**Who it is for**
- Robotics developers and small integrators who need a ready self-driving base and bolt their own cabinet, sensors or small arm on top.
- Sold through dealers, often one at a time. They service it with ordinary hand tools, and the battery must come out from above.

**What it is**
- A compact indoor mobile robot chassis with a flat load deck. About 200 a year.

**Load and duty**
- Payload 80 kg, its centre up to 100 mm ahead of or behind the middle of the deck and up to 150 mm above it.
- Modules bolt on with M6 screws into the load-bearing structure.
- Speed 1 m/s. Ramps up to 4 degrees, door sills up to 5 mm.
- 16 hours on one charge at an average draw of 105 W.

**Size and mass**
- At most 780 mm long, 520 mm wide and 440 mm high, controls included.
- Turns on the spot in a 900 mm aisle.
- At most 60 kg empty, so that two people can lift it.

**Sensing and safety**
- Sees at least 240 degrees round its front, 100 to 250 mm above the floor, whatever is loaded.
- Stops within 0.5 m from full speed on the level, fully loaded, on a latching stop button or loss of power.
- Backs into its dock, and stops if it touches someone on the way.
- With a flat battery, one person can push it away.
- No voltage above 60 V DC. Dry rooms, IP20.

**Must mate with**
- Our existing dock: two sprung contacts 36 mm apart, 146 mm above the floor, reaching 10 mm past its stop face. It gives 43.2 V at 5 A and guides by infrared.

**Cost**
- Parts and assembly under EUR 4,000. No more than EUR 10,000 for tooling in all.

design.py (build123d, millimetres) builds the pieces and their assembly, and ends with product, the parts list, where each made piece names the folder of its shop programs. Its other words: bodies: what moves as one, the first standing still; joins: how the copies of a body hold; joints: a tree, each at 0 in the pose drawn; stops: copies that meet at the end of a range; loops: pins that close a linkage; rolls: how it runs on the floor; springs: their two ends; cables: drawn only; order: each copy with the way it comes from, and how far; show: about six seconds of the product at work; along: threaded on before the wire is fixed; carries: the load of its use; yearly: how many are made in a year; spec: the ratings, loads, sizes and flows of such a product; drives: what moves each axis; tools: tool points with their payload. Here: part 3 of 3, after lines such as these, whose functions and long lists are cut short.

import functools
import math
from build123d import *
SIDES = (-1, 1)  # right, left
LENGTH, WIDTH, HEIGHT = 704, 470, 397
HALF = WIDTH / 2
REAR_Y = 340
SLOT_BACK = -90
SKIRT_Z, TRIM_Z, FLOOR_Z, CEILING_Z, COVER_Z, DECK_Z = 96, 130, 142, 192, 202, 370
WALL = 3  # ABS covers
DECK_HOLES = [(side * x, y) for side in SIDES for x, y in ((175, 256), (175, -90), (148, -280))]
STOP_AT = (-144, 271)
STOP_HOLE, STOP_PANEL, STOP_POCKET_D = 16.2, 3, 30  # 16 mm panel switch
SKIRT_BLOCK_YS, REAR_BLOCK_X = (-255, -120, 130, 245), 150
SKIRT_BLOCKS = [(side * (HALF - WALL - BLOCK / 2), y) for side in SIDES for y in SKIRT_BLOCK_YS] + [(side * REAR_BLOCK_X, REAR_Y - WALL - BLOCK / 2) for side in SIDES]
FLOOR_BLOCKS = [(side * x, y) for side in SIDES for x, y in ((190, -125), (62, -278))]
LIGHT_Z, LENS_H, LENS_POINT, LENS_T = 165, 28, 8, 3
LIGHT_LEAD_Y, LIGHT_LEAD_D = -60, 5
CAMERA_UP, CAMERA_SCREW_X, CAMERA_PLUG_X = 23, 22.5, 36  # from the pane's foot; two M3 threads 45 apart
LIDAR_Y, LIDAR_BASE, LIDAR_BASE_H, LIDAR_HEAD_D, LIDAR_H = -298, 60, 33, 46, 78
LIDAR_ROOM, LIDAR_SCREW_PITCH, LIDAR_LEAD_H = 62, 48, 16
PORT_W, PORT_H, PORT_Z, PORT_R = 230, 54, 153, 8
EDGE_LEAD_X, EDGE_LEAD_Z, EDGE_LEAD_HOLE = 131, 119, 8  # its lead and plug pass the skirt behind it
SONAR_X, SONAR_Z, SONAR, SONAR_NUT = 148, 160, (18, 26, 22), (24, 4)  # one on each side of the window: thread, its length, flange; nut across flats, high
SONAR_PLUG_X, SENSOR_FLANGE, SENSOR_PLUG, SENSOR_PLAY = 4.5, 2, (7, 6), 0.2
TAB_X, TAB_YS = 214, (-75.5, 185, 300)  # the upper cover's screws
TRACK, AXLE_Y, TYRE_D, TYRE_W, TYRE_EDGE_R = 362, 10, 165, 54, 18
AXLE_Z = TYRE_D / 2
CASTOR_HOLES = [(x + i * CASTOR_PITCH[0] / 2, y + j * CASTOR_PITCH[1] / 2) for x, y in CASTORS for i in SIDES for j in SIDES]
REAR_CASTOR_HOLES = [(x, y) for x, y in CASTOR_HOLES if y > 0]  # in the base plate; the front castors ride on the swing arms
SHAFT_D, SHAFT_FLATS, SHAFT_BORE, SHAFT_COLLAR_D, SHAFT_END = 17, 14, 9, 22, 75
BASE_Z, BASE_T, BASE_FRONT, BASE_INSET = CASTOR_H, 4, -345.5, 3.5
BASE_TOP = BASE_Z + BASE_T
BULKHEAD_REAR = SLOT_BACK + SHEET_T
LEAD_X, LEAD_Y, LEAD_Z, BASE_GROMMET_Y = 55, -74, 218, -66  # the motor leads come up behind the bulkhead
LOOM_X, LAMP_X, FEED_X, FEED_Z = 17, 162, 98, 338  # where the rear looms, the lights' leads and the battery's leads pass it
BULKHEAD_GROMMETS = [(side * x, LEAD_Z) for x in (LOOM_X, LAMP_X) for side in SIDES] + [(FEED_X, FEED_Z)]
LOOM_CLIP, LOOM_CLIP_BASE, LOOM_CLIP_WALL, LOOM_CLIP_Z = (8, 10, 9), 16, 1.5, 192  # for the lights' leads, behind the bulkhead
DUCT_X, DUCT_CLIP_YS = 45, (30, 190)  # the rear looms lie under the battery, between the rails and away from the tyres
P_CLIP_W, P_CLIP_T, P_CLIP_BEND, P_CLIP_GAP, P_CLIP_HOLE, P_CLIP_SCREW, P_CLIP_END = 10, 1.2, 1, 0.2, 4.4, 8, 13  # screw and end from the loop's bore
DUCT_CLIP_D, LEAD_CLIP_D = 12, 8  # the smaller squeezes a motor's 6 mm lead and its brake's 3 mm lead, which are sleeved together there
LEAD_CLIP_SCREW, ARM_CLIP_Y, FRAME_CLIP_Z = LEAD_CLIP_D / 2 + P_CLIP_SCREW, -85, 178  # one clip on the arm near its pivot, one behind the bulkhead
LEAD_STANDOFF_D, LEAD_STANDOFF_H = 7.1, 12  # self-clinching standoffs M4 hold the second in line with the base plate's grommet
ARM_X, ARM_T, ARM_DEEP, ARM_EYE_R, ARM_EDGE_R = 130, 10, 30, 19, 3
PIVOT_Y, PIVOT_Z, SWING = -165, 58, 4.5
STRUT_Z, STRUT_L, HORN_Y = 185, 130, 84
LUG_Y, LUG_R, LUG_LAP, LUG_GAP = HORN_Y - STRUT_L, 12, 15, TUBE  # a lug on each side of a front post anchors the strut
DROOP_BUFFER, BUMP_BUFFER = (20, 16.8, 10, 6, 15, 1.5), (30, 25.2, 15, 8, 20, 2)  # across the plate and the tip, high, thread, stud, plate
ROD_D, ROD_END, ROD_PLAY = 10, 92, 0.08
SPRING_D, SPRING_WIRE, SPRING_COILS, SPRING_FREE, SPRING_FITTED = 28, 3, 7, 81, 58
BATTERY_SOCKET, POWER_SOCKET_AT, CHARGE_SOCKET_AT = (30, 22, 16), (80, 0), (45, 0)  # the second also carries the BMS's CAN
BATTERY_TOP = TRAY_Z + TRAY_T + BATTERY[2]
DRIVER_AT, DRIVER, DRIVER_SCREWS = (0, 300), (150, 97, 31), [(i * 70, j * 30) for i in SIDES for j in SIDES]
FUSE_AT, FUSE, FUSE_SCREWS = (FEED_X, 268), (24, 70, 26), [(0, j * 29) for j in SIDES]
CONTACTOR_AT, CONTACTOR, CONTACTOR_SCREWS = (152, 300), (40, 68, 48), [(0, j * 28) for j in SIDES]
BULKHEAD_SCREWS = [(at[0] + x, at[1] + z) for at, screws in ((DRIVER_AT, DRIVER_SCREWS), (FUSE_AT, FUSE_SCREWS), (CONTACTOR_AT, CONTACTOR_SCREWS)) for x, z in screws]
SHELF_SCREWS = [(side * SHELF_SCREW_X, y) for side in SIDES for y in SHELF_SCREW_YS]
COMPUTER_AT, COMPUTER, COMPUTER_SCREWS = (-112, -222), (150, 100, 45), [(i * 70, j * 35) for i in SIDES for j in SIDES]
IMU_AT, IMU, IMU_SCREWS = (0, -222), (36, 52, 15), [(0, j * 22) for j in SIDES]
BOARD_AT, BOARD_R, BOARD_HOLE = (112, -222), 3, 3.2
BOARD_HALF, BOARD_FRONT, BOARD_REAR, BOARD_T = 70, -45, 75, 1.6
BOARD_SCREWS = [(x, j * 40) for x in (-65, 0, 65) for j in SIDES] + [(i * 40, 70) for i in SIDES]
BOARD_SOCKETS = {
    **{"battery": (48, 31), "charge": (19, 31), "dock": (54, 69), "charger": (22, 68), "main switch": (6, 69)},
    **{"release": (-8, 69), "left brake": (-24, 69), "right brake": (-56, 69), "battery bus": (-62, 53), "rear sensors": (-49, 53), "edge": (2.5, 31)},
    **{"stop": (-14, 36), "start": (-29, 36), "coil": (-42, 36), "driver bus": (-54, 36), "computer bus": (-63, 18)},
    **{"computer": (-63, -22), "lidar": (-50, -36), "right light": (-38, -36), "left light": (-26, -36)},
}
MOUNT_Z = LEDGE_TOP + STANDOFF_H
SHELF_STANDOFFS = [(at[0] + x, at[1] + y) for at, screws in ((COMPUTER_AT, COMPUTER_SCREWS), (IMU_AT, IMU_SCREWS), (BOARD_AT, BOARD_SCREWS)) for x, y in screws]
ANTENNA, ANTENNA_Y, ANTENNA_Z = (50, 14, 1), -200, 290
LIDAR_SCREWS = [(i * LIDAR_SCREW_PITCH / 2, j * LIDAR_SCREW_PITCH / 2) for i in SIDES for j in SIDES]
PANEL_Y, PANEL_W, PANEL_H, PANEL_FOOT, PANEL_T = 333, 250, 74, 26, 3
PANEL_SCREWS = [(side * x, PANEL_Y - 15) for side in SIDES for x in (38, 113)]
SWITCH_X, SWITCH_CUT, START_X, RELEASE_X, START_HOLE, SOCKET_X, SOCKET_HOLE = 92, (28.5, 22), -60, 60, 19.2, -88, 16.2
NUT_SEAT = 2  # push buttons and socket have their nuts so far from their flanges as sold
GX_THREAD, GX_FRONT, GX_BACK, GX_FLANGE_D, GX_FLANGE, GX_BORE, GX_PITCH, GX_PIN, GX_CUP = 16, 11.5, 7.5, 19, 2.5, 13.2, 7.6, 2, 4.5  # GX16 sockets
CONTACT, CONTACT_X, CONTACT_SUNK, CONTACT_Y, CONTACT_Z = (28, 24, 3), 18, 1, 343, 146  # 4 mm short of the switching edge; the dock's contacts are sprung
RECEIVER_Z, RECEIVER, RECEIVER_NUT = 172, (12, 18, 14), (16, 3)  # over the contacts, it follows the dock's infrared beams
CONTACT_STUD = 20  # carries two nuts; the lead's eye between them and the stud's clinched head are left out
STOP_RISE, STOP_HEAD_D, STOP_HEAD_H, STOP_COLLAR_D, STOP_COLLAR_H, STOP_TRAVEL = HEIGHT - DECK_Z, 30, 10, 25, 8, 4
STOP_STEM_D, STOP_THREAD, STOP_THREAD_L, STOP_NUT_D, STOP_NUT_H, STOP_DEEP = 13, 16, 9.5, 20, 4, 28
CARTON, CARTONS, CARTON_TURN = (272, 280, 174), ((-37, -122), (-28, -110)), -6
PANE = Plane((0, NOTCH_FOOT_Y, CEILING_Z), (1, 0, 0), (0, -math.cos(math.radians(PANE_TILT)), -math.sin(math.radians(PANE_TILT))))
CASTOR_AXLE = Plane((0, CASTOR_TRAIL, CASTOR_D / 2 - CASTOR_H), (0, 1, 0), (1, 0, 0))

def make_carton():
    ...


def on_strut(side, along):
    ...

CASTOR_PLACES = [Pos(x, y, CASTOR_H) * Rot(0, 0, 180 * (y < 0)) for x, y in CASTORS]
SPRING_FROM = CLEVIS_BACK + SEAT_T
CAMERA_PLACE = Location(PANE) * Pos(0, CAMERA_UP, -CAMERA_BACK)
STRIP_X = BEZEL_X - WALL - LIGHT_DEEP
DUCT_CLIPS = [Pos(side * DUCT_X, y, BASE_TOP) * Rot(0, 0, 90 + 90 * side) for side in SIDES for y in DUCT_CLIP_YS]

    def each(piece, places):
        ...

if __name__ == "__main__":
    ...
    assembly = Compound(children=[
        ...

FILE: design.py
        *each(make_carton(), [Pos(x, y, DECK_Z + k * CARTON[2]) * Rot(0, 0, CARTON_TURN) for k, (x, y) in enumerate(CARTONS)]),  # Carton
    ])


# ---------------------------------------------------------------- product

HANDS = ("right", "left")
GIRDERS = ("Right girder-1", "Left girder-1")
CORNERS = ("front right", "front left", "rear right", "rear left")
WHITE, BLACK, GREY = "#fafafa paint", "#1e1e1e paint", "#b4b4b4 paint"
ZINC, BLACK_STEEL, RUBBER = "zinc steel", "blackened steel", "#383838 rubber"
S235, S355, DC01, TURNING_STEEL, ALUMINIUM = "mild steel S235", "structural steel S355", "steel DC01", "free-cutting steel 11SMnPb30", "aluminium 6061-T6"
HUB_MOTOR = "hub servo motor 6.5 inch, 24 to 48 V, 6 N m rated, 18 N m peak, encoder 4096, spring-applied brake 8 N m 36 V 18 W, IP65"
CASTOR = "swivel castor, top plate 86 x 66, 80 x 40 polyurethane, 80 kg"
BUFFER, LARGE_BUFFER = "rubber foot with stud 20 x 10, M6 x 15, 17 kg", "rubber foot with stud 30 x 15, M8 x 20, 40 kg"
STOP = "emergency stop button 16 mm, 30 mm flat head on a 25 mm red collar, latching, 2 NC"
SWITCH = "rectangular rocker switch 31 x 25, cut-out 28.5 x 22, 2-pole, 16 A"
START = "panel push button 19 mm, momentary, flush, 5 A"
RELEASE = "GX aviation connector, 16 mm panel socket, 4 pins, 125 V, 5 A"
ULTRASONIC = "ultrasonic range sensor M18, 30 mm to 2 m, 80 degree beam, CAN in and out, 12 V 0.3 W"
INFRARED = "infrared dock receiver M12, CAN, 12 V 0.2 W"
SOCKET = "GX aviation connector, 16 mm panel socket, 3 pins, 125 V, 7 A"


def made(name, material, finish, **more):
    return {name: {"folder": name.lower().replace(" ", "_").replace("-", "_"), "material": material, "finish": finish, **more}}


def unit(name, sold_as, material, finish, grams, **more):
    return {name: {"bought": sold_as, "material": material, "finish": finish, "grams": grams, **more}}


def standard(size, *names, **more):
    return {name: {"bought": size, **more} for name in names}


def thread(d, pitch, at, start, end, male=False):
    return {"male": male, "d": d, "pitch": pitch, "from": [*at, start], "to": [*at, end]}


def all_of(name, count):
    return [f"{name}-{k + 1}" for k in range(count)]


def of_side(k, *names, each=1):
    """The copies on the right (k = 0) or on the left (k = 1)."""
    return [f"{name}-{k * each + i + 1}" for name in names for i in range(each)]


def put(copies, way=(0, 0, 1), travel=300):
    return {"put": [copies] if isinstance(copies, str) else copies, "from": list(way), "travel": travel}


def group(name, first, *steps):
    return {"group": name, "steps": [{"put": [first]}, *steps]}


def joined(kind, copies, to):
    return [[copy, to, kind] for copy in copies]


def cable(d, finish, *corners, first_on="frame", riding=0):
    """A cable through the corners of its way, bent round each at 3.5 diameters. Its start and so many bends ride on first_on."""
    points = [Vector(corner) for corner in corners]
    ways = [(b - a).normalized() for a, b in zip(points, points[1:])]
    through = [(points[0], ways[0], first_on)]
    for k, corner in enumerate(points[1:-1]):
        room = min((points[k + i] - corner).length * (1 if k + i in (0, len(points) - 1) else 0.5) for i in (0, 2))
        back = min(3.5 * d * math.tan(math.radians(ways[k].get_angle(ways[k + 1])) / 2), room)
        body = first_on if k < riding else "frame"
        through += [(corner - ways[k] * back, ways[k], body), (corner + ways[k + 1] * back, ways[k + 1], body)]
    through.append((points[-1], ways[-1], "frame"))
    through = [stop for k, stop in enumerate(through) if k == 0 or (stop[0] - through[k - 1][0]).length > 1]
    return {"d": d, "finish": finish + " rubber", "through": [[body, list(at), list(way)] for at, way, body in through]}


def to_board(socket, z, aside=0.0):
    """The last two corners of a cable that drops from height z into a socket of the power board."""
    x, y = BOARD_AT[0] + BOARD_SOCKETS[socket][0] + aside, BOARD_AT[1] + BOARD_SOCKETS[socket][1]
    return (x, y, z), (x, y, MOUNT_Z + BOARD_T + 7)


def to_computer(plug, y):
    """The last two corners of a cable that comes from y into one of the computer's seven plugs."""
    x, z = COMPUTER_AT[0] + 18 * (plug - 3), MOUNT_Z + 18
    return (x, y, z), (x, COMPUTER_AT[1] + COMPUTER[1] / 2 + 6, z)


def to_driver(plug, z, aside=0.0):
    """The last two corners of a cable that rises from height z into one of the driver's five plugs."""
    x, y = DRIVER_AT[0] + 26 * (plug - 2) + aside, SLOT_BACK - 20
    return (x, y, z), (x, y, DRIVER_AT[1] - DRIVER[1] / 2 - 6)


def to_contactor(side, out, up=0.0):
    """The last two corners of a cable that comes from so far out onto the contactor's inlet (-1) or outlet (1)."""
    x, y, z = CONTACTOR_AT[0] + side * 10, SLOT_BACK - CONTACTOR[2] - 8, CONTACTOR_AT[1] + up
    return (x, y - out, z), (x, y, z)

def from_battery(socket_at, aside, across, up):
    """The first corners of a cable from a socket of the battery, through its grommet at the place (across, up) in the bore."""
    x, z = socket_at[0] + aside, BATTERY_TOP + BATTERY_SOCKET[2] / 2
    return (x, socket_at[1] - BATTERY_SOCKET[1] / 2, z), (x, -32, z), (FEED_X + across, -70, FEED_Z + up)


def in_loom(side, across, up):
    """The corners of a rear lead at the place (across, up) in its loom: under the battery, up behind the bulkhead and through it."""
    duct, riser, z = side * DUCT_X + across, side * LOOM_X + across, BASE_TOP + P_CLIP_T + DUCT_CLIP_D / 2 + up
    return (duct, 250, z), (duct, 10, z), (riser, -30, z), (riser, LEAD_Y + up, z), (riser, LEAD_Y + up, LEAD_Z + up), (riser, -125, LEAD_Z + up)


def from_hub(side, up):
    """The corners of a lead that lies so far up in the motor's shaft: along the arm through its clip, round a slack loop beside the pivot, and up through the frame's clip."""
    loop = P_CLIP_T + LEAD_CLIP_D / 2
    clip_x, clip_z, riser_y = ARM_X - ARM_T / 2 - loop, PIVOT_Z + LEAD_CLIP_SCREW, SLOT_BACK + LEAD_STANDOFF_H + loop - up
    on_arm = (TRACK / 2 - SHAFT_END, AXLE_Y, AXLE_Z), (82, AXLE_Y, AXLE_Z), (82, -32, AXLE_Z), (clip_x, -58, clip_z), (clip_x, LOOP_Y, clip_z)
    return *[(side * x, y, z + up) for x, y, z in (*on_arm, (LEAD_X, LOOP_Y, LOOP_Z), (LEAD_X, riser_y, LOOP_Z))], (side * LEAD_X, riser_y, LEAD_Z - up)


def from_sonar(side, plug, y):
    """The first two corners of a lead that runs forward to y from a sonar's outer (1) or inner (-1) plug."""
    x = side * (SONAR_X + plug * SONAR_PLUG_X)
    return (x, REAR_Y - SONAR[1] - SENSOR_PLUG[1], SONAR_Z), (x, y, SONAR_Z)


FROM_BELOW, FROM_AHEAD, FROM_BEHIND = (0, 0, -1), (0, -1, 0), (0, 1, 0)
MOTOR_FIXED = ("Hub motor shaft", "Hub motor stator", "Hub motor winding", "Hub motor encoder", "Hub brake magnet")
LEAD_CLAMP = ("Lead clip", "Lead clip washer", "Lead clip screw, nylon patch")
MOTOR_TURNING = ("Hub motor rotor", "Hub brake disc", "Hub motor shell", "Hub motor cover", "Drive tyre")


def suspension_steps(k):
    hand, out = HANDS[k], (SIDES[k], 0, 0)
    arm, boss, foot, clamp, rod, sleeve, spring = of_side(k, "Swing arm", "Arm boss", "Arm foot", "Shaft clamp", "Spring rod", "Spring sleeve", "Suspension spring")
    bushes, seats, nuts = (of_side(k, name, each=2) for name in ("Pivot bush", "Spring seat", "Preload nut"))
    return [
        group(
            f"{hand} arm",
            arm,
            put(boss, out, 40),
            put(foot, travel=40),
            put(of_side(k, "Castor carrier"), FROM_AHEAD, 40),
            put(bushes[0], (-1, 0, 0), 30),  # milled, reamed, tapped and plated between welding and bushing
            put(bushes[1], (1, 0, 0), 30),
            put(of_side(k, *MOTOR_FIXED, *MOTOR_TURNING) + of_side(k, "Hub bearing inner ring", "Hub bearing outer ring", each=2), travel=200),
            put(clamp, travel=120),
            put(of_side(k, "Clamp screw, thread lock", each=4), travel=120),
            *[put(copy, (-SIDES[k], 0, 0), 40) for copy in of_side(k, *LEAD_CLAMP)],
        ),
        {"put": [f"@{hand} arm"], "path": [[0, -8, -18], [0, -12, 0], [0, -6, -10], [0, -12, -12], [0, 0, -200]]},  # the spur hooks over the base plate
        put(of_side(k, "Pivot pin"), out, 120),
        put(of_side(k, "Pivot clip"), FROM_BELOW, 60),
        group(f"{hand} strut", sleeve, *[put(copy, FROM_BEHIND, 120) for copy in (nuts[1], nuts[0], seats[1], spring, seats[0], rod)]),
        put(f"@{hand} strut"),  # greased and pinned in with the arm down and the nuts run back; the preload is set afterwards
        put(of_side(k, "Lug pin", "Horn pin"), out, 120),
        put(of_side(k, "Lug clip", "Horn clip"), travel=60),
    ]


def light_steps(k):
    inside = (-SIDES[k], 0, 0)
    trim, bezel, bar, tray, strip = of_side(k, "Side trim", "Light bezel", "Bar lens", "Light tray", "Light strip")
    return [
        put(trim, travel=80),
        group(f"{HANDS[k]} light", tray, put(strip, (SIDES[k], 0, 0), 30), *[put(copies, (SIDES[k], 0, 0), 30) for copies in (bezel, [bar, *of_side(k, "Chevron lens", each=2)])]),
        {"put": [f"@{HANDS[k]} light"], "path": [[20 * inside[0], 0, 0], [0, 0, 100]]},
    ]


def side_joins(k):
    arm, boss, foot, trim, bezel, tray = of_side(k, "Swing arm", "Arm boss", "Arm foot", "Side trim", "Light bezel", "Light tray")
    front_post, *rear_posts = of_side(k, "Post", each=3)
    return [
        *joined("weld", [boss, foot, *of_side(k, "Castor carrier")], arm),  # MIG fillets
        [*of_side(k, "Outrigger", "Rail"), "weld"],
        *joined("press", of_side(k, "Pivot bush", each=2), boss),
        [*of_side(k, "Hub motor shaft", "Shaft clamp"), "clamp"],  # four screws draw it toward the arm's foot
        *joined("weld", of_side(k, "Strut lug", each=2), front_post),
        *[[tab, to, "weld"] for tab, to in zip(of_side(k, "Cover tab", each=3), ["Bulkhead-1", *rear_posts])],
        [front_post, "Bulkhead-1", "weld"],
        *joined("weld", [front_post, *rear_posts, "Bulkhead-1"], GIRDERS[k]),
        *joined("press", of_side(k, "Deck nut", each=3), GIRDERS[k]),
        [rear_posts[-1], "Cross member-1", "weld"],
        [f"Loom clip-{k + 1}", "Bulkhead-1", "glue"],
        *joined("glue", ["Skirt-1", bezel, *of_side(k, "Skirt block", each=len(SKIRT_BLOCK_YS))], trim),  # solvent cement
        [bezel, tray, "glue"],
        *joined("glue", of_side(k, "Light strip", "Bar lens") + of_side(k, "Chevron lens", each=2), tray),  # adhesive tape, which peels off when a strip is changed
    ]


FUSE_Y, FUSE_END = SLOT_BACK - 20, FUSE[1] / 2 - 12
LOOP_Y, LOOP_Z = -122, 88  # the motor leads' slack loop lies where the arm moves only 4 mm each way
UNDER_DRIVER_Z, CROSS_Y = 226, 280  # the rear leads drop to their looms behind the battery
SLACK_Y, SLACK_Z = 240, 130  # the stop button's lead hangs in a loop, so that the deck lifts 200 before it is unplugged
SCAN_Y, SCAN_Z = LIDAR_Y + LIDAR_BASE / 2 + 8, BASE_Z + LIDAR_LEAD_H
CAMERA_PLUG = [(CAMERA_PLACE * Pos(CAMERA_PLUG_X, 0, -back)).position for back in (0, 34)]

product = {
    "name": "Compact indoor mobile robot chassis",
    "yearly": 200,
    "pieces": {
        **made("Base plate", S355, BLACK),
        **made("Rail", S235, BLACK),
        **made("Outrigger", S235, BLACK),
        **made("Post", S235, BLACK),
        **made("Cross member", S235, BLACK),
        **made("Bulkhead", DC01, "#3a3a3a paint"),
        **made("Right girder", S235, BLACK),
        **made("Left girder", S235, BLACK),
        **made("Cover tab", S235, BLACK),
        **made("Pivot cheek", S235, BLACK),
        **made("Strut lug", S235, BLACK),
        **made("Battery tray", DC01, BLACK),
        **made("Hold-down", DC01, ZINC),
        **made("Swing arm", S235, ZINC),
        **made("Arm boss", S235, ZINC),
        **made("Arm foot", S235, ZINC),
        **made("Castor carrier", S235, ZINC),
        **made("Shaft clamp", ALUMINIUM, "aluminium"),
        **made("Pivot pin", "steel C45", ZINC),
        **made("Lug pin", "steel C45", ZINC),
        **made("Horn pin", "steel C45", ZINC),
        **made("Spring rod", TURNING_STEEL, ZINC),
        **made("Spring sleeve", ALUMINIUM, "aluminium"),
        **made("Spring seat", ALUMINIUM, "aluminium"),
        **made("Suspension spring", "spring steel", "steel"),
        **made("Electronics shelf", "aluminium 5052-H32", BLACK),
        **made("Power board", "FR4", "green"),
        **made("Rear panel", S235, BLACK),
        **made("Contact block", "PA12", "black plastic"),
        **made("Charging contact", "copper", "nickel"),
        **made("Lidar bracket", DC01, BLACK),
        **made("Skirt", "ABS", WHITE),
        **made("Skirt block", "ABS", "white plastic"),
        **made("Side trim", "ABS", GREY),
        **made("Light bezel", "ABS", "#8c8c8c paint"),
        **made("Bar lens", "acrylic", "#00ffff plastic"),
        **made("Chevron lens", "acrylic", "#00ffff plastic"),
        **made("Light tray", "ABS", "white plastic"),
        **made("Bumper", "ABS", WHITE),
        **made("Front trim", "ABS", BLACK),
        **made("Slot floor", "ABS", "#1a1a1a plastic"),
        **made("Floor block", "ABS", "white plastic"),
        **made("Upper cover", "ABS", WHITE),
        **made("Upper trim", "ABS", GREY),
        **made("Camera hood", "ABS", WHITE),
        **made("Camera window", "acrylic", "#2c2c2c plastic"),  # smoked, clear to infrared
        **made("Deck", ALUMINIUM, "#303030 paint"),
        **unit("Hub motor shaft", HUB_MOTOR, "steel", "steel", 190),
        **unit("Hub motor stator", HUB_MOTOR, "laminated silicon steel", "steel", 670),
        **unit("Hub motor winding", HUB_MOTOR, "copper", "copper", 430),
        **unit("Hub motor encoder", HUB_MOTOR, "FR4", "green", 10),
        **unit("Hub brake magnet", HUB_MOTOR, "steel with a copper coil", "steel", 440),
        **unit("Hub brake disc", HUB_MOTOR, "steel with a friction lining", "steel", 70),
        **unit("Hub bearing inner ring", HUB_MOTOR, "bearing steel", "steel", 14),
        **unit("Hub bearing outer ring", HUB_MOTOR, "bearing steel", "steel", 26),
        **unit("Hub motor rotor", HUB_MOTOR, "steel ring with neodymium magnets", "nickel", 380),
        **unit("Hub motor shell", HUB_MOTOR, "aluminium", "#383838 paint", 420),
        **unit("Hub motor cover", HUB_MOTOR, "aluminium", "#383838 paint", 130),
        **unit("Drive tyre", HUB_MOTOR, "rubber", RUBBER, 520),
        **unit("Castor plate", CASTOR, "steel", BLACK_STEEL, 150),
        **unit("Castor fork", CASTOR, "steel", BLACK_STEEL, 170),
        **unit("Castor wheel", CASTOR, "polyurethane", RUBBER, 150),
        **unit("Buffer stud", BUFFER, ZINC, ZINC, 5.8, threads=[thread(6, 1, (0, 0), 0, DROOP_BUFFER[4], male=True)]),
        **unit("Rubber buffer", BUFFER, "rubber", "black rubber", 2.7),
        **unit("Bump buffer stud", LARGE_BUFFER, ZINC, ZINC, 16.3, threads=[thread(8, 1.25, (0, 0), 0, BUMP_BUFFER[4], male=True)]),
        **unit("Bump buffer", LARGE_BUFFER, "rubber", "black rubber", 9.4),
        **unit("Rear switching edge", "self-adhesive switching edge 25 x 7, 380 long, 8.2 kohm end resistor, closes at 25 N", "rubber", "black rubber", 70),
        **unit("Pivot bush", "flanged sintered bush 10 x 16 x 10, flange 22 x 3", "sintered bronze SINT-A50, oil-soaked", "bronze", 11.6),
        **unit("Battery", "lithium iron phosphate battery 38.4 V 50 Ah, with BMS protection and CAN, thermistor, diode-blocked charging port and two handles", "steel case", "#2a5ca8 paint", 16000),
        **unit("Battery pad", "self-adhesive EPDM foam tape 30 x 5, 300 long", "foam", "black rubber", 7),
        **unit("Motor driver", "two-channel servo driver, 24 to 48 V, 15 A, 30 A peak, CAN, enable input, dynamic brake", "aluminium", "#2c2c2c paint", 430),
        **unit("Main fuse", "blade fuse 30 A 58 V in a covered holder", "pa6", "black plastic", 45),
        **unit("Contactor", "DC contactor 60 V 50 A, coil 12 V 3 W", "pa6", "grey plastic", 150),
        **unit("Computer", "fanless navigation computer 12 V 24 W, Ethernet, USB, CAN, Wi-Fi", "aluminium", "aluminium", 750),
        **unit("Inertial sensor", "six-axis inertial sensor, USB 5 V", "aluminium", "#c03a2a paint", 40),
        **unit("Lidar", "single-line lidar, 270 degrees, 25 m, 905 nm, Ethernet, 12 V 3 W", "aluminium and PC", "#303030 plastic", 230, threads=[thread(3, 0.5, at, 0, 8) for at in LIDAR_SCREWS]),
        **unit("Depth camera", "depth camera 90 x 25 x 25, USB 5 V 2 W", "aluminium", "aluminium", 75, threads=[thread(3, 0.5, (side * CAMERA_SCREW_X, 0), 0, 7) for side in SIDES]),
        **unit("Rear sonar", ULTRASONIC, "pbt", "black plastic", 12, threads=[thread(SONAR[0], 1, (0, 0), 0, -SONAR[1], male=True)]),
        **unit("Rear sonar nut", ULTRASONIC, "pbt", "black plastic", 1.3, threads=[thread(SONAR[0], 1, (0, 0), -WALL, -WALL - SONAR_NUT[1])]),
        **unit("Dock receiver", INFRARED, "nickel brass and PC", "black plastic", 8, threads=[thread(RECEIVER[0], 1, (0, 0), 0, -RECEIVER[1], male=True)]),
        **unit("Dock receiver nut", INFRARED, "nickel brass", "nickel", 2.7, threads=[thread(RECEIVER[0], 1, (0, 0), -PANEL_T, -PANEL_T - RECEIVER_NUT[1])]),
        **unit("Light strip", "self-adhesive LED strip, cyan, 12 V 2.4 W", "polyimide", "white plastic", 6),
        **unit("Wi-Fi antenna", "self-adhesive antenna 2.4 and 5 GHz", "FR4", "black plastic", 2),
        **unit("Emergency stop body", STOP, "pa6", "#d42a2a plastic", 5, threads=[thread(STOP_THREAD, 1, (0, 0), -STOP_THREAD_L, -0.5, male=True)]),
        **unit("Emergency stop button", STOP, "pa6", "#d42a2a plastic", 6),
        **unit("Emergency stop nut", STOP, "pa6", "grey plastic", 1.5, threads=[thread(STOP_THREAD, 1, (0, 0), -STOP_PANEL - STOP_NUT_H, -STOP_PANEL)]),
        **unit("Emergency stop contacts", STOP, "pa6", "grey plastic", 5),
        **unit("Main switch housing", SWITCH, "pa66", "black plastic", 10.9),
        **unit("Main switch rocker", SWITCH, "pa66", "black plastic", 3.6),
        **unit("Start button body", START, "stainless steel 304", "stainless steel", 21.6, threads=[thread(19, 1, (0, 0), 0, -16, male=True)]),
        **unit("Start button", START, "stainless steel 304", "stainless steel", 3.6),
        **unit("Start button nut", START, "nickel brass", "nickel", 4.2, threads=[thread(19, 1, (0, 0), -NUT_SEAT, -NUT_SEAT - 3)]),
        **unit("Release socket", RELEASE, "zinc alloy, nickel plated", "nickel", 9.6, threads=[thread(GX_THREAD, 1, (0, 0), 0, GX_FRONT, male=True)]),
        **unit("Release socket insert", RELEASE, "phenolic", "black plastic", 1.2),
        **unit("Release socket pins", RELEASE, "brass, silver plated", "brass", 1.9),
        **unit("Release socket nut", RELEASE, "brass, nickel plated", "nickel", 1.4, threads=[thread(GX_THREAD, 1, (0, 0), NUT_SEAT, NUT_SEAT + 2)]),
        **unit("Charging socket", SOCKET, "zinc alloy, nickel plated", "nickel", 9.6, threads=[thread(GX_THREAD, 1, (0, 0), 0, GX_FRONT, male=True)]),
        **unit("Charging socket insert", SOCKET, "phenolic", "black plastic", 1.2),
        **unit("Charging socket pins", SOCKET, "brass, silver plated", "brass", 1.4),
        **unit("Charging socket nut", SOCKET, "brass, nickel plated", "nickel", 1.4, threads=[thread(GX_THREAD, 1, (0, 0), NUT_SEAT, NUT_SEAT + 2)]),
        **unit("Bulkhead grommet", "rubber grommet for a 25 mm hole, 25 x 19, 2 mm panel", "rubber", "black rubber", 3, flexible=True),
        **unit("Motor lead grommet", "rubber grommet for a 35 mm hole, 35 x 28, 2 mm panel", "rubber", "black rubber", 5.3, flexible=True),
        **unit("Base grommet", "rubber grommet for a 35 mm hole, 35 x 28, 4 mm panel", "rubber", "black rubber", 6.1, flexible=True),
        **unit("Small grommet", "rubber grommet for a 20 mm hole, 20 x 15, 2 mm panel", "rubber", "black rubber", 2, flexible=True),
        **unit("Loom clip", "self-adhesive cable clip for a 6 mm lead", "pa66", "white plastic", 0.7),
        **unit("Duct clip", "nylon P-clip 12 mm, 10 wide, M4, black", "pa6", "black plastic", 0.95, flexible=True),
        **unit("Lead clip", "nylon P-clip 8 mm, 10 wide, M4, black", "pa6", "black plastic", 0.75, flexible=True),
        **unit("Carton", "shipping carton", "card", "#c0a674 paint", 300, prop=True),
        **standard("CLINCH M6", "Castor nut", "Deck nut"),
        **standard("CLINCH M4", "Bulkhead nut", "Panel nut"),
        **standard("STANDOFF M3x8", "Standoff"),
        **standard("STANDOFF M4x12", "Lead standoff"),
        **standard(f"STUD M4x{CONTACT_STUD}", "Contact stud"),
        **standard("ISO7380 M6x12", "Castor screw, thread lock", "Deck screw, thread lock", finish=BLACK_STEEL),
        **standard("ISO7380 M4x8", "Bulkhead screw, thread lock", "Shelf screw, thread lock", "Panel screw, thread lock", "Contact block screw, nylon patch", "Bracket screw, thread lock", "Duct clip screw, nylon patch", "Lead clip screw, nylon patch"),
        **standard("ISO7380 M4x16", "Cover screw, nylon patch"),
        **standard("ISO7380 M3x8", "Unit screw, thread lock", "Board screw, nylon patch", "Lidar screw, thread lock", "Camera screw, nylon patch"),
        **standard("ISO4762 M6x25", "Clamp screw, thread lock"),
        **standard("TAPPING 4.2x16", "Skirt screw", "Floor screw"),
        **standard("ROD M6x235", "Tie rod"),
        **standard("ISO4032 M6", "Tie rod nut", "Buffer nut"),
        **standard("ISO4032 M8", "Bump buffer nut"),
        **standard("ISO7040 M6", "Hold-down nut"),
        **standard("ISO4032 M4", "Contact nut"),
        **standard("ISO7089 M4", "Contact washer", "Duct clip washer", "Lead clip washer"),
        **standard("ISO4035 M16x1.5", "Preload nut"),
        **standard("DIN6799 8", "Pivot clip", "Lug clip"),
        **standard("DIN6799 6", "Horn clip"),
    },
    "bodies": {
        "frame": ["Base plate-1"],
        **{
            f"{hand} {body}": copies
            for k, hand in enumerate(HANDS)
            for body, copies in {
                "arm": [
                    *of_side(k, "Swing arm", "Arm boss", "Arm foot", "Castor carrier", "Shaft clamp", "Castor plate", *MOTOR_FIXED, *LEAD_CLAMP),
                    *of_side(k, "Pivot bush", "Hub bearing inner ring", each=2),
                    *of_side(k, "Clamp screw, thread lock", "Castor screw, thread lock", each=4),
                ],
                "wheel": of_side(k, *MOTOR_TURNING) + of_side(k, "Hub bearing outer ring", each=2),
                "rod": of_side(k, "Spring rod", "Horn pin", "Horn clip") + of_side(k, "Spring seat", each=2)[:1],
                "sleeve": of_side(k, "Spring sleeve") + of_side(k, "Preload nut", each=2) + of_side(k, "Spring seat", each=2)[1:],
            }.items()
        },
        **{f"{corner} {body}": [f"Castor {body}-{k + 1}"] for k, corner in enumerate(CORNERS) for body in ("fork", "wheel")},
        "stop button": ["Emergency stop button-1"],
        "start button": ["Start button-1"],
        "rocker": ["Main switch rocker-1"],
    },
    "joins": [
        *joined("weld", all_of("Rail", 2) + all_of("Outrigger", 2) + all_of("Post", 6) + all_of("Pivot cheek", 4) + all_of("Strut lug", 4) + ["Bulkhead-1"], "Base plate-1"),  # MIG fillets
        *[[rail, to, "weld"] for rail in all_of("Rail", 2) for to in ("Battery tray-1", "Bulkhead-1")],
        *joined("press", all_of("Castor nut", len(REAR_CASTOR_HOLES)), "Base plate-1"),  # nuts, standoffs and studs are clinched: the sheet flows into their undercuts
        *joined("press", all_of("Bulkhead nut", len(BULKHEAD_SCREWS)) + all_of("Lead standoff", 2), "Bulkhead-1"),
        *joined("press", all_of("Standoff", len(SHELF_STANDOFFS)), "Electronics shelf-1"),
        *joined("press", all_of("Panel nut", 2), "Rear panel-1"),
        *[[f"Contact stud-{k}", f"Charging contact-{k}", "press"] for k in (1, 2)],
        ["Main switch housing-1", "Rear panel-1", "snap"],
        *joined("snap", all_of("Bulkhead grommet", len(BULKHEAD_GROMMETS)) + all_of("Motor lead grommet", 2) + ["Small grommet-1"], "Bulkhead-1"),  # grommets are folded through their holes and spring open
        *joined("snap", all_of("Base grommet", 2), "Base plate-1"),
        ["Charging socket insert-1", "Charging socket-1", "crimp"],  # as sold
        ["Release socket insert-1", "Release socket-1", "crimp"],
        *side_joins(0),
        *side_joins(1),
        *joined("glue", all_of("Skirt block", len(SKIRT_BLOCKS)) + ["Rear switching edge-1"], "Skirt-1"),
        *joined("glue", ["Bumper-1", "Slot floor-1"], "Front trim-1"),
        *joined("glue", all_of("Floor block", len(FLOOR_BLOCKS)), "Slot floor-1"),
        *joined("glue", all_of("Upper trim", 2) + all_of("Wi-Fi antenna", 2) + ["Camera hood-1"], "Upper cover-1"),
        ["Camera window-1", "Camera hood-1", "glue"],  # adhesive tape, which peels off when the camera is changed
        ["Battery pad-1", "Hold-down-1", "glue"],
        ["Carton-1", "Deck-1", "rests"],
        ["Carton-2", "Carton-1", "rests"],
    ],
    "joints": [
        *[
            joint
            for side, hand in zip(SIDES, HANDS)
            for joint in (
                {"name": f"{hand} suspension", "type": "hinge", "on": "frame", "moves": f"{hand} arm", "at": [side * ARM_X, PIVOT_Y, PIVOT_Z], "axis": [1, 0, 0], "range": [-SWING, SWING]},
                {"name": f"{hand} wheel", "type": "hinge", "on": f"{hand} arm", "moves": f"{hand} wheel", "at": [side * TRACK / 2, AXLE_Y, AXLE_Z], "axis": [1, 0, 0]},
                {"name": f"{hand} strut eye", "type": "hinge", "on": f"{hand} arm", "moves": f"{hand} rod", "at": [side * ARM_X, HORN_Y, STRUT_Z], "axis": [1, 0, 0]},
                {"name": f"{hand} strut", "type": "slide", "on": f"{hand} rod", "moves": f"{hand} sleeve", "at": [side * ARM_X, HORN_Y - ROD_END, STRUT_Z], "axis": [0, -1, 0]},
            )
        ],
        *[
            joint
            for corner, place, body in zip(CORNERS, CASTOR_PLACES, ("right arm", "left arm", "frame", "frame"))
            for joint in (
                {"name": f"{corner} swivel", "type": "hinge", "on": body, "moves": f"{corner} fork", "at": list(place.position), "axis": [0, 0, 1]},
                {"name": f"{corner} castor", "type": "hinge", "on": f"{corner} fork", "moves": f"{corner} wheel", "at": list((place * Pos(CASTOR_AXLE.origin)).position), "axis": [1, 0, 0]},
            )
        ],
        {"name": "emergency stop", "type": "slide", "on": "frame", "moves": "stop button", "at": [*STOP_AT, HEIGHT], "axis": [0, 0, -1], "range": [0, STOP_TRAVEL]},
        {"name": "start", "type": "slide", "on": "frame", "moves": "start button", "at": [START_X, PANEL_Y + 2, PORT_Z], "axis": [0, -1, 0], "range": [0, 2.5]},
        {"name": "main switch", "type": "hinge", "on": "frame", "moves": "rocker", "at": [SWITCH_X, PANEL_Y + 1.1, PORT_Z], "axis": [0, 0, -1], "range": [0, 16]},
    ],
    "stops": [
        *[{"joint": f"{hand} suspension", "at": at, "between": [f"Swing arm-{k + 1}", buffer]} for k, hand in enumerate(HANDS) for at, buffer in zip((-SWING, SWING), of_side(k, "Rubber buffer", "Bump buffer"))],
    ],
    "loops": [{"between": [f"{hand} sleeve", "frame"], "at": [side * ARM_X, LUG_Y, STRUT_Z], "axis": [1, 0, 0]} for side, hand in zip(SIDES, HANDS)],
    "springs": [
        {"copy": f"Suspension spring-{k + 1}", "from": [f"{hand} rod", list(on_strut(side, SPRING_FROM).position)], "to": [f"{hand} sleeve", list(on_strut(side, SPRING_FROM + SPRING_FITTED).position)]}
        for k, (side, hand) in enumerate(zip(SIDES, HANDS))
    ],
    "rolls": {"along": [0, -1, 0], "wheels": [[f"{hand} wheel", f"Drive tyre-{k + 1}"] for k, hand in enumerate(HANDS)] + [[f"{corner} castor", f"Castor wheel-{k + 1}"] for k, corner in enumerate(CORNERS)]},
    "drives": [{"joint": f"{hand} wheel", "by": of_side(k, "Hub motor stator", "Hub motor rotor"), "rated": 6, "peak": 18, "speed": 695, "brake": True} for k, hand in enumerate(HANDS)],  # 1 m/s
    "tools": [{"on": "Deck-1", "at": [0, 0, DECK_Z], "payload_kg": 80}],
    "carries": [{"on": ["Deck-1"], "newtons": 785}],
    # Rails:
    #   38.4 V, 30 A   battery, 30 A fuse, 50 A contactor, motor driver (27 A with both wheels at peak); the power board precharges the driver
    #   38.4 V, 1.1 A  from the power board's soft-start switch through its 2 A fuse to the two brakes; dead while the main switch is off
    #   12 V, 4 A      soft-start switch and step-down converter on the power board: computer 2 A, lidar 0.3 A, lights 0.4 A, contactor coil 0.25 A, rear sensors 0.1 A
    #   5 V, 1 A       the computer's USB: depth camera, inertial sensor
    #   43.2 V, 5 A    dock contacts and charging socket, each through a pair of diodes of its own and a 7 A fuse on the power board, to the battery's
    #                  charging port. Neither is live from the other, and the board senses both.
    # Hub motors (18 A peak), their encoders and thermistors: one lead each to the motor driver. Their brakes: one lead each to the power board.
    # The brakes' common return passes two switches in series,
    # the stop button's and the controller's. The controller senses that return, tests both switches by it, and does not drive if it finds it bridged.
    # Release socket: for pushing, a hand-held 36 V battery feeds both brakes through two of its pins, past those switches and only while its button is held.
    # Diodes on the power board keep that feed off the other rails and the socket dead. The plug bridges the other two pins, which holds the contactor open.
    # Rear: two sonars and the dock receiver on one lead with 12 V and CAN; the switching edge on an input that reads its end resistor.
    # An echo from close behind, a pressed edge or a broken lead stops the wheels and bars reversing, which is done at 0.1 m/s.
    # Main switch: carries 3 mA for the gate of the soft-start switch; off, it drops the contactor and the brakes. Start button: an input of the power board.
    # Stop button: one contact in series with the contactor's coil and the brakes' gate, one in the driver's enable line.
    # The charger's plug bridges the socket's third pin to minus, which holds the contactor open.
    # Battery and drive wires are single cores of 4 mm2, the board's of 2.5, the dock's of 1.5; every other lead has its supply and return in one sheath.
    # Lidar: Ethernet to the computer. Driver, battery, power board and computer share one CAN bus. There is no fan.
    "cables": [
        # motor and brake leads, clamped on the arm and on the frame; only the loop between the two clips flexes
        *[
            cable(d, colour, *from_hub(side, up), *end, first_on=f"{hand} arm", riding=4)
            for side, hand in zip(SIDES, HANDS)
            for d, colour, up, end in (
                (6, "black", -1.5, to_driver(2 + 2 * side, LEAD_Z + 1.5, side * 3)),
                (3, "orange", 3, ((-LEAD_X, -105, LEAD_Z - 3), (-40, -128, LEAD_Z - 6), (46, -136, 238), *to_board(f"{hand} brake", 238)) if side < 0 else ((LEAD_X, -125, LEAD_Z - 3), *to_board(f"{hand} brake", 240))),
            )
        ],
        # battery plus through fuse and contactor to the driver, and the return
        cable(5, "red", *from_battery(POWER_SOCKET_AT, -4, -4, 1), (FEED_X - 4, FUSE_Y, FEED_Z + 1), (FEED_X - 4, FUSE_Y, FUSE_AT[1] + FUSE_END)),
        cable(5, "red", (FEED_X, FUSE_Y, FUSE_AT[1] - FUSE_END), (FEED_X, FUSE_Y, UNDER_DRIVER_Z), (118, -140, UNDER_DRIVER_Z), *to_contactor(-1, 26)),
        cable(5, "red", *to_contactor(1, 24)[::-1], (CONTACTOR_AT[0] - 4, -170, 340), (60, -150, 325), (26, -150, UNDER_DRIVER_Z), *to_driver(3, UNDER_DRIVER_Z)),
        cable(5, "black", *from_battery(POWER_SOCKET_AT, 4, 4, 1), (FEED_X + 4, -135, FEED_Z + 1), (-4, -146, 320), (-4, -146, UNDER_DRIVER_Z), *to_driver(2, UNDER_DRIVER_Z, -4)),
        # power board: minus, plus from the contactor's inlet, precharge to its outlet
        cable(3.5, "black", *to_board("battery", 262, -5)[::-1], (4, -150, 262), (4, -150, UNDER_DRIVER_Z), *to_driver(2, UNDER_DRIVER_Z, 4)),
        cable(3.5, "red", *to_board("battery", 275)[::-1], *to_contactor(-1, 20, -4)),
        cable(3.5, "red", *to_board("battery", 275, 5)[::-1], *to_contactor(1, 20, -4)),
        # charging: dock contacts and socket to the power board, and on to the battery; the battery's bus
        *[
            cable(3, colour, (side * CONTACT_X, CONTACT_Y - CONTACT_STUD, CONTACT_Z), (side * CONTACT_X, CROSS_Y + 20, CONTACT_Z), (DUCT_X - 2, CROSS_Y, 140), *in_loom(1, -2, 2 * side), (130, -135, 244), *to_board("dock", 244, 2.5 * side))
            for side, colour in zip(SIDES, ("black", "red"))
        ],
        cable(5, "black", (SOCKET_X, PANEL_Y - 15, PORT_Z), (SOCKET_X, CROSS_Y + 18, PORT_Z), (-DUCT_X - 2, CROSS_Y + 10, 146), *in_loom(-1, -2, -1.5), (20, -136, 240), *to_board("charger", 252)),
        cable(5, "black", *from_battery(CHARGE_SOCKET_AT, 4, 0, -5), (FEED_X, -160, FEED_Z - 5), *to_board("charge", 290)),
        cable(3, "grey", *from_battery(CHARGE_SOCKET_AT, -4, 0, 6), (FEED_X, -135, FEED_Z + 6), *to_board("battery bus", 290)),
        # contactor coil, stop button, main switch, start button, release socket, driver bus with enable line
        cable(3, "yellow", (CONTACTOR_AT[0] - CONTACTOR[0] / 2, -128, CONTACTOR_AT[1]), (115, -128, CONTACTOR_AT[1]), *to_board("coil", 285)),
        cable(4, "yellow", (*STOP_AT, DECK_Z - STOP_DEEP), (*STOP_AT, SLACK_Z), (STOP_AT[0], SLACK_Y, SLACK_Z), (STOP_AT[0], SLACK_Y, 230), (-110, CROSS_Y, 230), (2 - DUCT_X, CROSS_Y, 160), (2 - DUCT_X, CROSS_Y, 122), *in_loom(-1, 2, 2)[1:], (20, -140, 252), *to_board("stop", 252)),
        cable(3, "red", (SWITCH_X + 5, PANEL_Y - 26, PORT_Z + 5.5), (SWITCH_X + 5, CROSS_Y + 10, PORT_Z + 5.5), (DUCT_X + 2, CROSS_Y, 140), *in_loom(1, 2, -2), (90, -138, 238), *to_board("main switch", 238)),
        cable(3, "grey", (START_X, PANEL_Y - 37, PORT_Z), (START_X, CROSS_Y, PORT_Z), *in_loom(-1, 2, -2), (20, -144, 246), *to_board("start", 246)),
        cable(4, "orange", (RELEASE_X, PANEL_Y - 15, PORT_Z), (RELEASE_X, CROSS_Y, PORT_Z), *in_loom(1, 2, 2), (70, -138, 246), *to_board("release", 246)),
        cable(4, "grey", *to_board("driver bus", 236)[::-1], (-26, -140, 229), *to_driver(1, 229)),
        # rear sensors, chained from the power board through both sonars to the dock receiver, and the switching edge
        cable(4, "green", *from_sonar(-1, -1, CROSS_Y + 10), (-110, CROSS_Y + 6, SONAR_Z), (-DUCT_X - 2, CROSS_Y - 2, 134), *in_loom(-1, -2, 3), (20, -134, 258), *to_board("rear sensors", 258)),
        cable(3, "green", *from_sonar(-1, 1, CROSS_Y + 16), (-100, CROSS_Y + 16, RECEIVER_Z + 12), (100, CROSS_Y + 8, RECEIVER_Z + 12), *from_sonar(1, 1, CROSS_Y + 8)[::-1]),
        cable(3, "green", *from_sonar(1, -1, CROSS_Y + 16), (0, CROSS_Y + 12, RECEIVER_Z), (0, PANEL_Y - RECEIVER[1] - SENSOR_PLUG[1], RECEIVER_Z)),
        cable(3, "yellow", (EDGE_LEAD_X, REAR_Y, EDGE_LEAD_Z), (EDGE_LEAD_X, 312, EDGE_LEAD_Z), (EDGE_LEAD_X, CROSS_Y + 4, 148), (70, CROSS_Y, 146), (DUCT_X, CROSS_Y - 6, 122), *in_loom(1, 0, -4.5), (80, -140, 252), *to_board("edge", 252)),
        # computer: supply and bus
        cable(4, "black", *to_board("computer", 243)[::-1], (28, -175, 243), (-20, -146, MOUNT_Z + 18), *to_computer(6, -146)),
        cable(3, "grey", *to_board("computer bus", 229)[::-1], (10, -141, MOUNT_Z + 18), *to_computer(5, -141)),
        # lidar: Ethernet and supply, under the slot's floor and up behind the bulkhead
        *[
            cable(d, colour, (aside / 2, SCAN_Y, SCAN_Z), (aside / 2, -230, SCAN_Z), (aside - LOOM_X, -150, SCAN_Z), *[(aside - LOOM_X, LEAD_Y - 4, z) for z in (SCAN_Z, LEAD_Z - 4)], (aside - LOOM_X, -128, LEAD_Z - 4), *end)
            for d, colour, aside, end in ((4, "blue", -4.5, to_computer(2, -128)), (3, "black", 4.5, ((28, -175, 209), (28, -258, 233), *to_board("lidar", 233))))
        ],
        # depth camera, inertial sensor, antennas
        cable(4, "black", *CAMERA_PLUG, (10, -250, 265), (-60, -134, 265), (-94, -134, 265), *to_computer(4, -134)),
        cable(3, "black", (*IMU_AT, MOUNT_Z + IMU[2]), (*IMU_AT, 259), (-112, -150, 259), *to_computer(3, -150)),
        *[
            cable(1.5, "grey", (side * (HALF - WALL - ANTENNA[2]), ANTENNA_Y, ANTENNA_Z), (side * 180, ANTENNA_Y, ANTENNA_Z), (-120, -176, 275), (COMPUTER_AT[0] + 18 * (k - 3), -152, 262), *to_computer(k, -152))
            for k, side in enumerate(SIDES)
        ],
        # side lights
        *[
            cable(3, "white", (side * (STRIP_X + 2), LIGHT_LEAD_Y, LIGHT_Z), (side * 204, LIGHT_LEAD_Y, LIGHT_Z), *[(side * LAMP_X, BULKHEAD_REAR + LOOM_CLIP[2] / 2, z) for z in (LIGHT_Z + 5, LEAD_Z + 2)], (side * LAMP_X, -125, LEAD_Z + 2), (side * 120, -145, 272), *to_board(f"{hand} light", 272))
            for side, hand in zip(SIDES, HANDS)
        ],
    ],
    "order": [
        {"put": ["Base plate-1"]},
        put(all_of("Castor nut", len(REAR_CASTOR_HOLES)), travel=30),
        put(all_of("Pivot cheek", 4), FROM_BELOW, 30),
        put(all_of("Rail", 2), travel=120),
        put(all_of("Outrigger", 2), travel=120),
        put("Battery tray-1", travel=100),
        put(all_of("Post", 6), travel=120),
        put(all_of("Strut lug", 4), FROM_BEHIND, 20),
        put("Cross member-1", travel=50),
        group("bulkhead", "Bulkhead-1", put(all_of("Bulkhead nut", len(BULKHEAD_SCREWS)), FROM_BEHIND, 20), put(all_of("Lead standoff", 2), FROM_AHEAD, 20)),
        put("@bulkhead"),
        *[put(of_side(k, "Cover tab", each=3), (side, 0, 0), 60) for k, side in enumerate(SIDES)],
        put(list(GIRDERS), travel=200),
        *[{"put": of_side(k, "Deck nut", each=3), "path": [[0, 0, -12], [0, -30, 0], [-60 * side, 0, 0], [0, 0, 60]]} for k, side in enumerate(SIDES)],  # pressed once the welded frame is drilled and coated
        put(all_of("Bulkhead grommet", len(BULKHEAD_GROMMETS)) + all_of("Motor lead grommet", 2) + ["Small grommet-1"], FROM_AHEAD),
        put(all_of("Base grommet", 2), FROM_BELOW, 30),
        put(all_of("Loom clip", 2), FROM_BEHIND, 20),
        *[put(all_of(name, len(DUCT_CLIPS))) for name in ("Duct clip", "Duct clip washer", "Duct clip screw, nylon patch")],
        *[put(of_side(k, "Buffer stud", "Rubber buffer")) for k in (0, 1)],
        *[put(of_side(k, "Bump buffer stud", "Bump buffer"), FROM_BELOW, 130) for k in (0, 1)],
        put(all_of("Buffer nut", 2), FROM_BELOW, 130),
        put(all_of("Bump buffer nut", 2)),
        *suspension_steps(0),
        *suspension_steps(1),

        *[put([f"Castor {part}-{k + 1}" for part in ("plate", "fork", "wheel")], FROM_BELOW, 30) for k in range(4)],
        put(all_of("Castor screw, thread lock", len(CASTOR_HOLES)), FROM_BELOW, 130),
        *[put(all_of(name, 4)[2:], FROM_BEHIND, 40) for name in LEAD_CLAMP],
        put(all_of("Tie rod nut", 6)[2:4]),
        put(all_of("Tie rod", 2)),
        put(all_of("Tie rod nut", 6)[:2], FROM_BELOW, 130),
        put(all_of("Tie rod nut", 6)[4:], travel=60),
        put("Battery-1"),
        group("hold-down", "Hold-down-1", put("Battery pad-1", FROM_BELOW, 20)),
        put("@hold-down", travel=60),
        put(all_of("Hold-down nut", 2), travel=60),
        put(["Motor driver-1", "Main fuse-1", "Contactor-1"], FROM_AHEAD),
        put(all_of("Bulkhead screw, thread lock", len(BULKHEAD_SCREWS)), FROM_AHEAD),
        group(
            "shelf",
            "Electronics shelf-1",
            put(all_of("Standoff", len(SHELF_STANDOFFS)), FROM_BELOW, 20),
            put(["Computer-1", "Inertial sensor-1", "Power board-1"], travel=40),
            put(all_of("Unit screw, thread lock", len(COMPUTER_SCREWS + IMU_SCREWS)) + all_of("Board screw, nylon patch", len(BOARD_SCREWS)), travel=60),
        ),
        put("@shelf", FROM_AHEAD),
        put(all_of("Shelf screw, thread lock", len(SHELF_SCREWS)), travel=200),
        *[group(f"contact {k}", f"Charging contact-{k}", put(f"Contact stud-{k}", FROM_BEHIND, 20)) for k in (1, 2)],
        group(
            "rear panel",
            "Rear panel-1",
            put(all_of("Panel nut", 2), FROM_AHEAD, 40),
            put("Contact block-1", FROM_BEHIND, 30),
            put(all_of("Contact block screw, nylon patch", 2), FROM_BEHIND, 30),
            *[put(f"@contact {k}", FROM_BEHIND, 30) for k in (1, 2)],
            put(all_of("Contact washer", 2), FROM_AHEAD, 40),
            *[put(of_side(k, "Contact nut", each=2), FROM_AHEAD, 40) for k in (0, 1)],
            put("Dock receiver-1", FROM_BEHIND, 40),
            put("Dock receiver nut-1", FROM_AHEAD, 40),
            put(["Main switch housing-1", "Main switch rocker-1"], FROM_BEHIND, 50),
            put(["Start button body-1", "Start button-1"], FROM_BEHIND, 60),
            put("Start button nut-1", FROM_AHEAD, 50),
            put(["Release socket-1", "Release socket insert-1", "Release socket pins-1"], FROM_AHEAD, 60),
            put("Release socket nut-1", FROM_BEHIND, 30),
            put(["Charging socket-1", "Charging socket insert-1", "Charging socket pins-1"], FROM_AHEAD, 60),
            put("Charging socket nut-1", FROM_BEHIND, 30),
        ),
        put("@rear panel", FROM_BEHIND, 60),
        put(all_of("Panel screw, thread lock", len(PANEL_SCREWS))),
        group(
            "skirt",
            "Skirt-1",
            put(all_of("Skirt block", len(SKIRT_BLOCKS)), FROM_BELOW, 60),
            put("Rear switching edge-1", FROM_BEHIND, 20),
            *light_steps(0),
            *light_steps(1),
            put(all_of("Rear sonar", 2), FROM_BEHIND, 50),
            put(all_of("Rear sonar nut", 2), FROM_AHEAD, 50),
        ),
        put("@skirt", FROM_BEHIND, 660),
        put(all_of("Skirt screw", len(SKIRT_BLOCKS)), FROM_BELOW, 130),
        group("nose", "Front trim-1", put("Slot floor-1", travel=30), put("Bumper-1", FROM_BELOW, 40), put(all_of("Floor block", len(FLOOR_BLOCKS)), FROM_BELOW, 60)),
        {"put": ["@nose"], "path": [[0, 0, 8], [0, -300, 0]]},  # its blocks pass over the castors' carriers
        put(all_of("Floor screw", len(FLOOR_BLOCKS)), FROM_BELOW, 130),
        group("lidar", "Lidar-1", put("Lidar bracket-1", FROM_BELOW, 20), put(all_of("Lidar screw, thread lock", 4), FROM_BELOW, 20)),
        put("@lidar", FROM_BELOW, 200),
        put(all_of("Bracket screw, thread lock", 4), FROM_BELOW, 130),
        group("camera", "Camera hood-1", put("Depth camera-1", PANE.z_dir, 70), put(all_of("Camera screw, nylon patch", 2), -PANE.z_dir, 40), put("Camera window-1", PANE.z_dir, 50)),
        group("cover", "Upper cover-1", put("@camera", FROM_BEHIND, 60), *[put(trim, FROM_BELOW, 30) for trim in all_of("Upper trim", 2)], *[put(f"Wi-Fi antenna-{k + 1}", (-side, 0, 0), 30) for k, side in enumerate(SIDES)]),
        put("@cover", travel=200),
        put(all_of("Cover screw, nylon patch", 2 * len(TAB_YS)), travel=200),
        group("deck", "Deck-1", put(["Emergency stop body-1", "Emergency stop button-1"], travel=30), put("Emergency stop nut-1", FROM_BELOW, 30), put("Emergency stop contacts-1", FROM_BELOW, 30)),
        put("@deck", travel=60),
        put(all_of("Deck screw, thread lock", len(DECK_HOLES)), travel=50),
        put("Carton-1", travel=50),
        put("Carton-2", travel=50),
    ],
    "show": [
        {"light": True, "seconds": 0.4},
        {"move": {"front right swivel": 180, "front left swivel": -180, "roll": 60}, "seconds": 1},
        {"move": {"roll": 500}, "seconds": 1.6},
        {"move": {"roll": 600, "right suspension": SWING / 2}, "seconds": 0.5},
        {"move": {"roll": 700, "right suspension": 0, "left suspension": SWING / 2}, "seconds": 0.5},
        {"move": {"roll": 800, "left suspension": 0}, "seconds": 0.5},
        {"move": {"roll": 300, "front right swivel": 0, "front left swivel": 0, "rear right swivel": 180, "rear left swivel": -180}, "seconds": 1.5},
        {"move": {"emergency stop": STOP_TRAVEL}, "seconds": 0.3},
    ],
    "spec": {
        "size": [LENGTH, WIDTH, HEIGHT],
        "grams": 58000,
        "volts": 38.4,
        "watts": 105,
        "run_hours": 16,
        "ip": 20,  # for dry rooms
        "loads": [{"on": copy, "newtons": 440, "way": [0, -1, 0]} for copy in ("Contact block-1", "Rear switching edge-1")],  # reversing into a dock or a wall at peak torque
    },
}
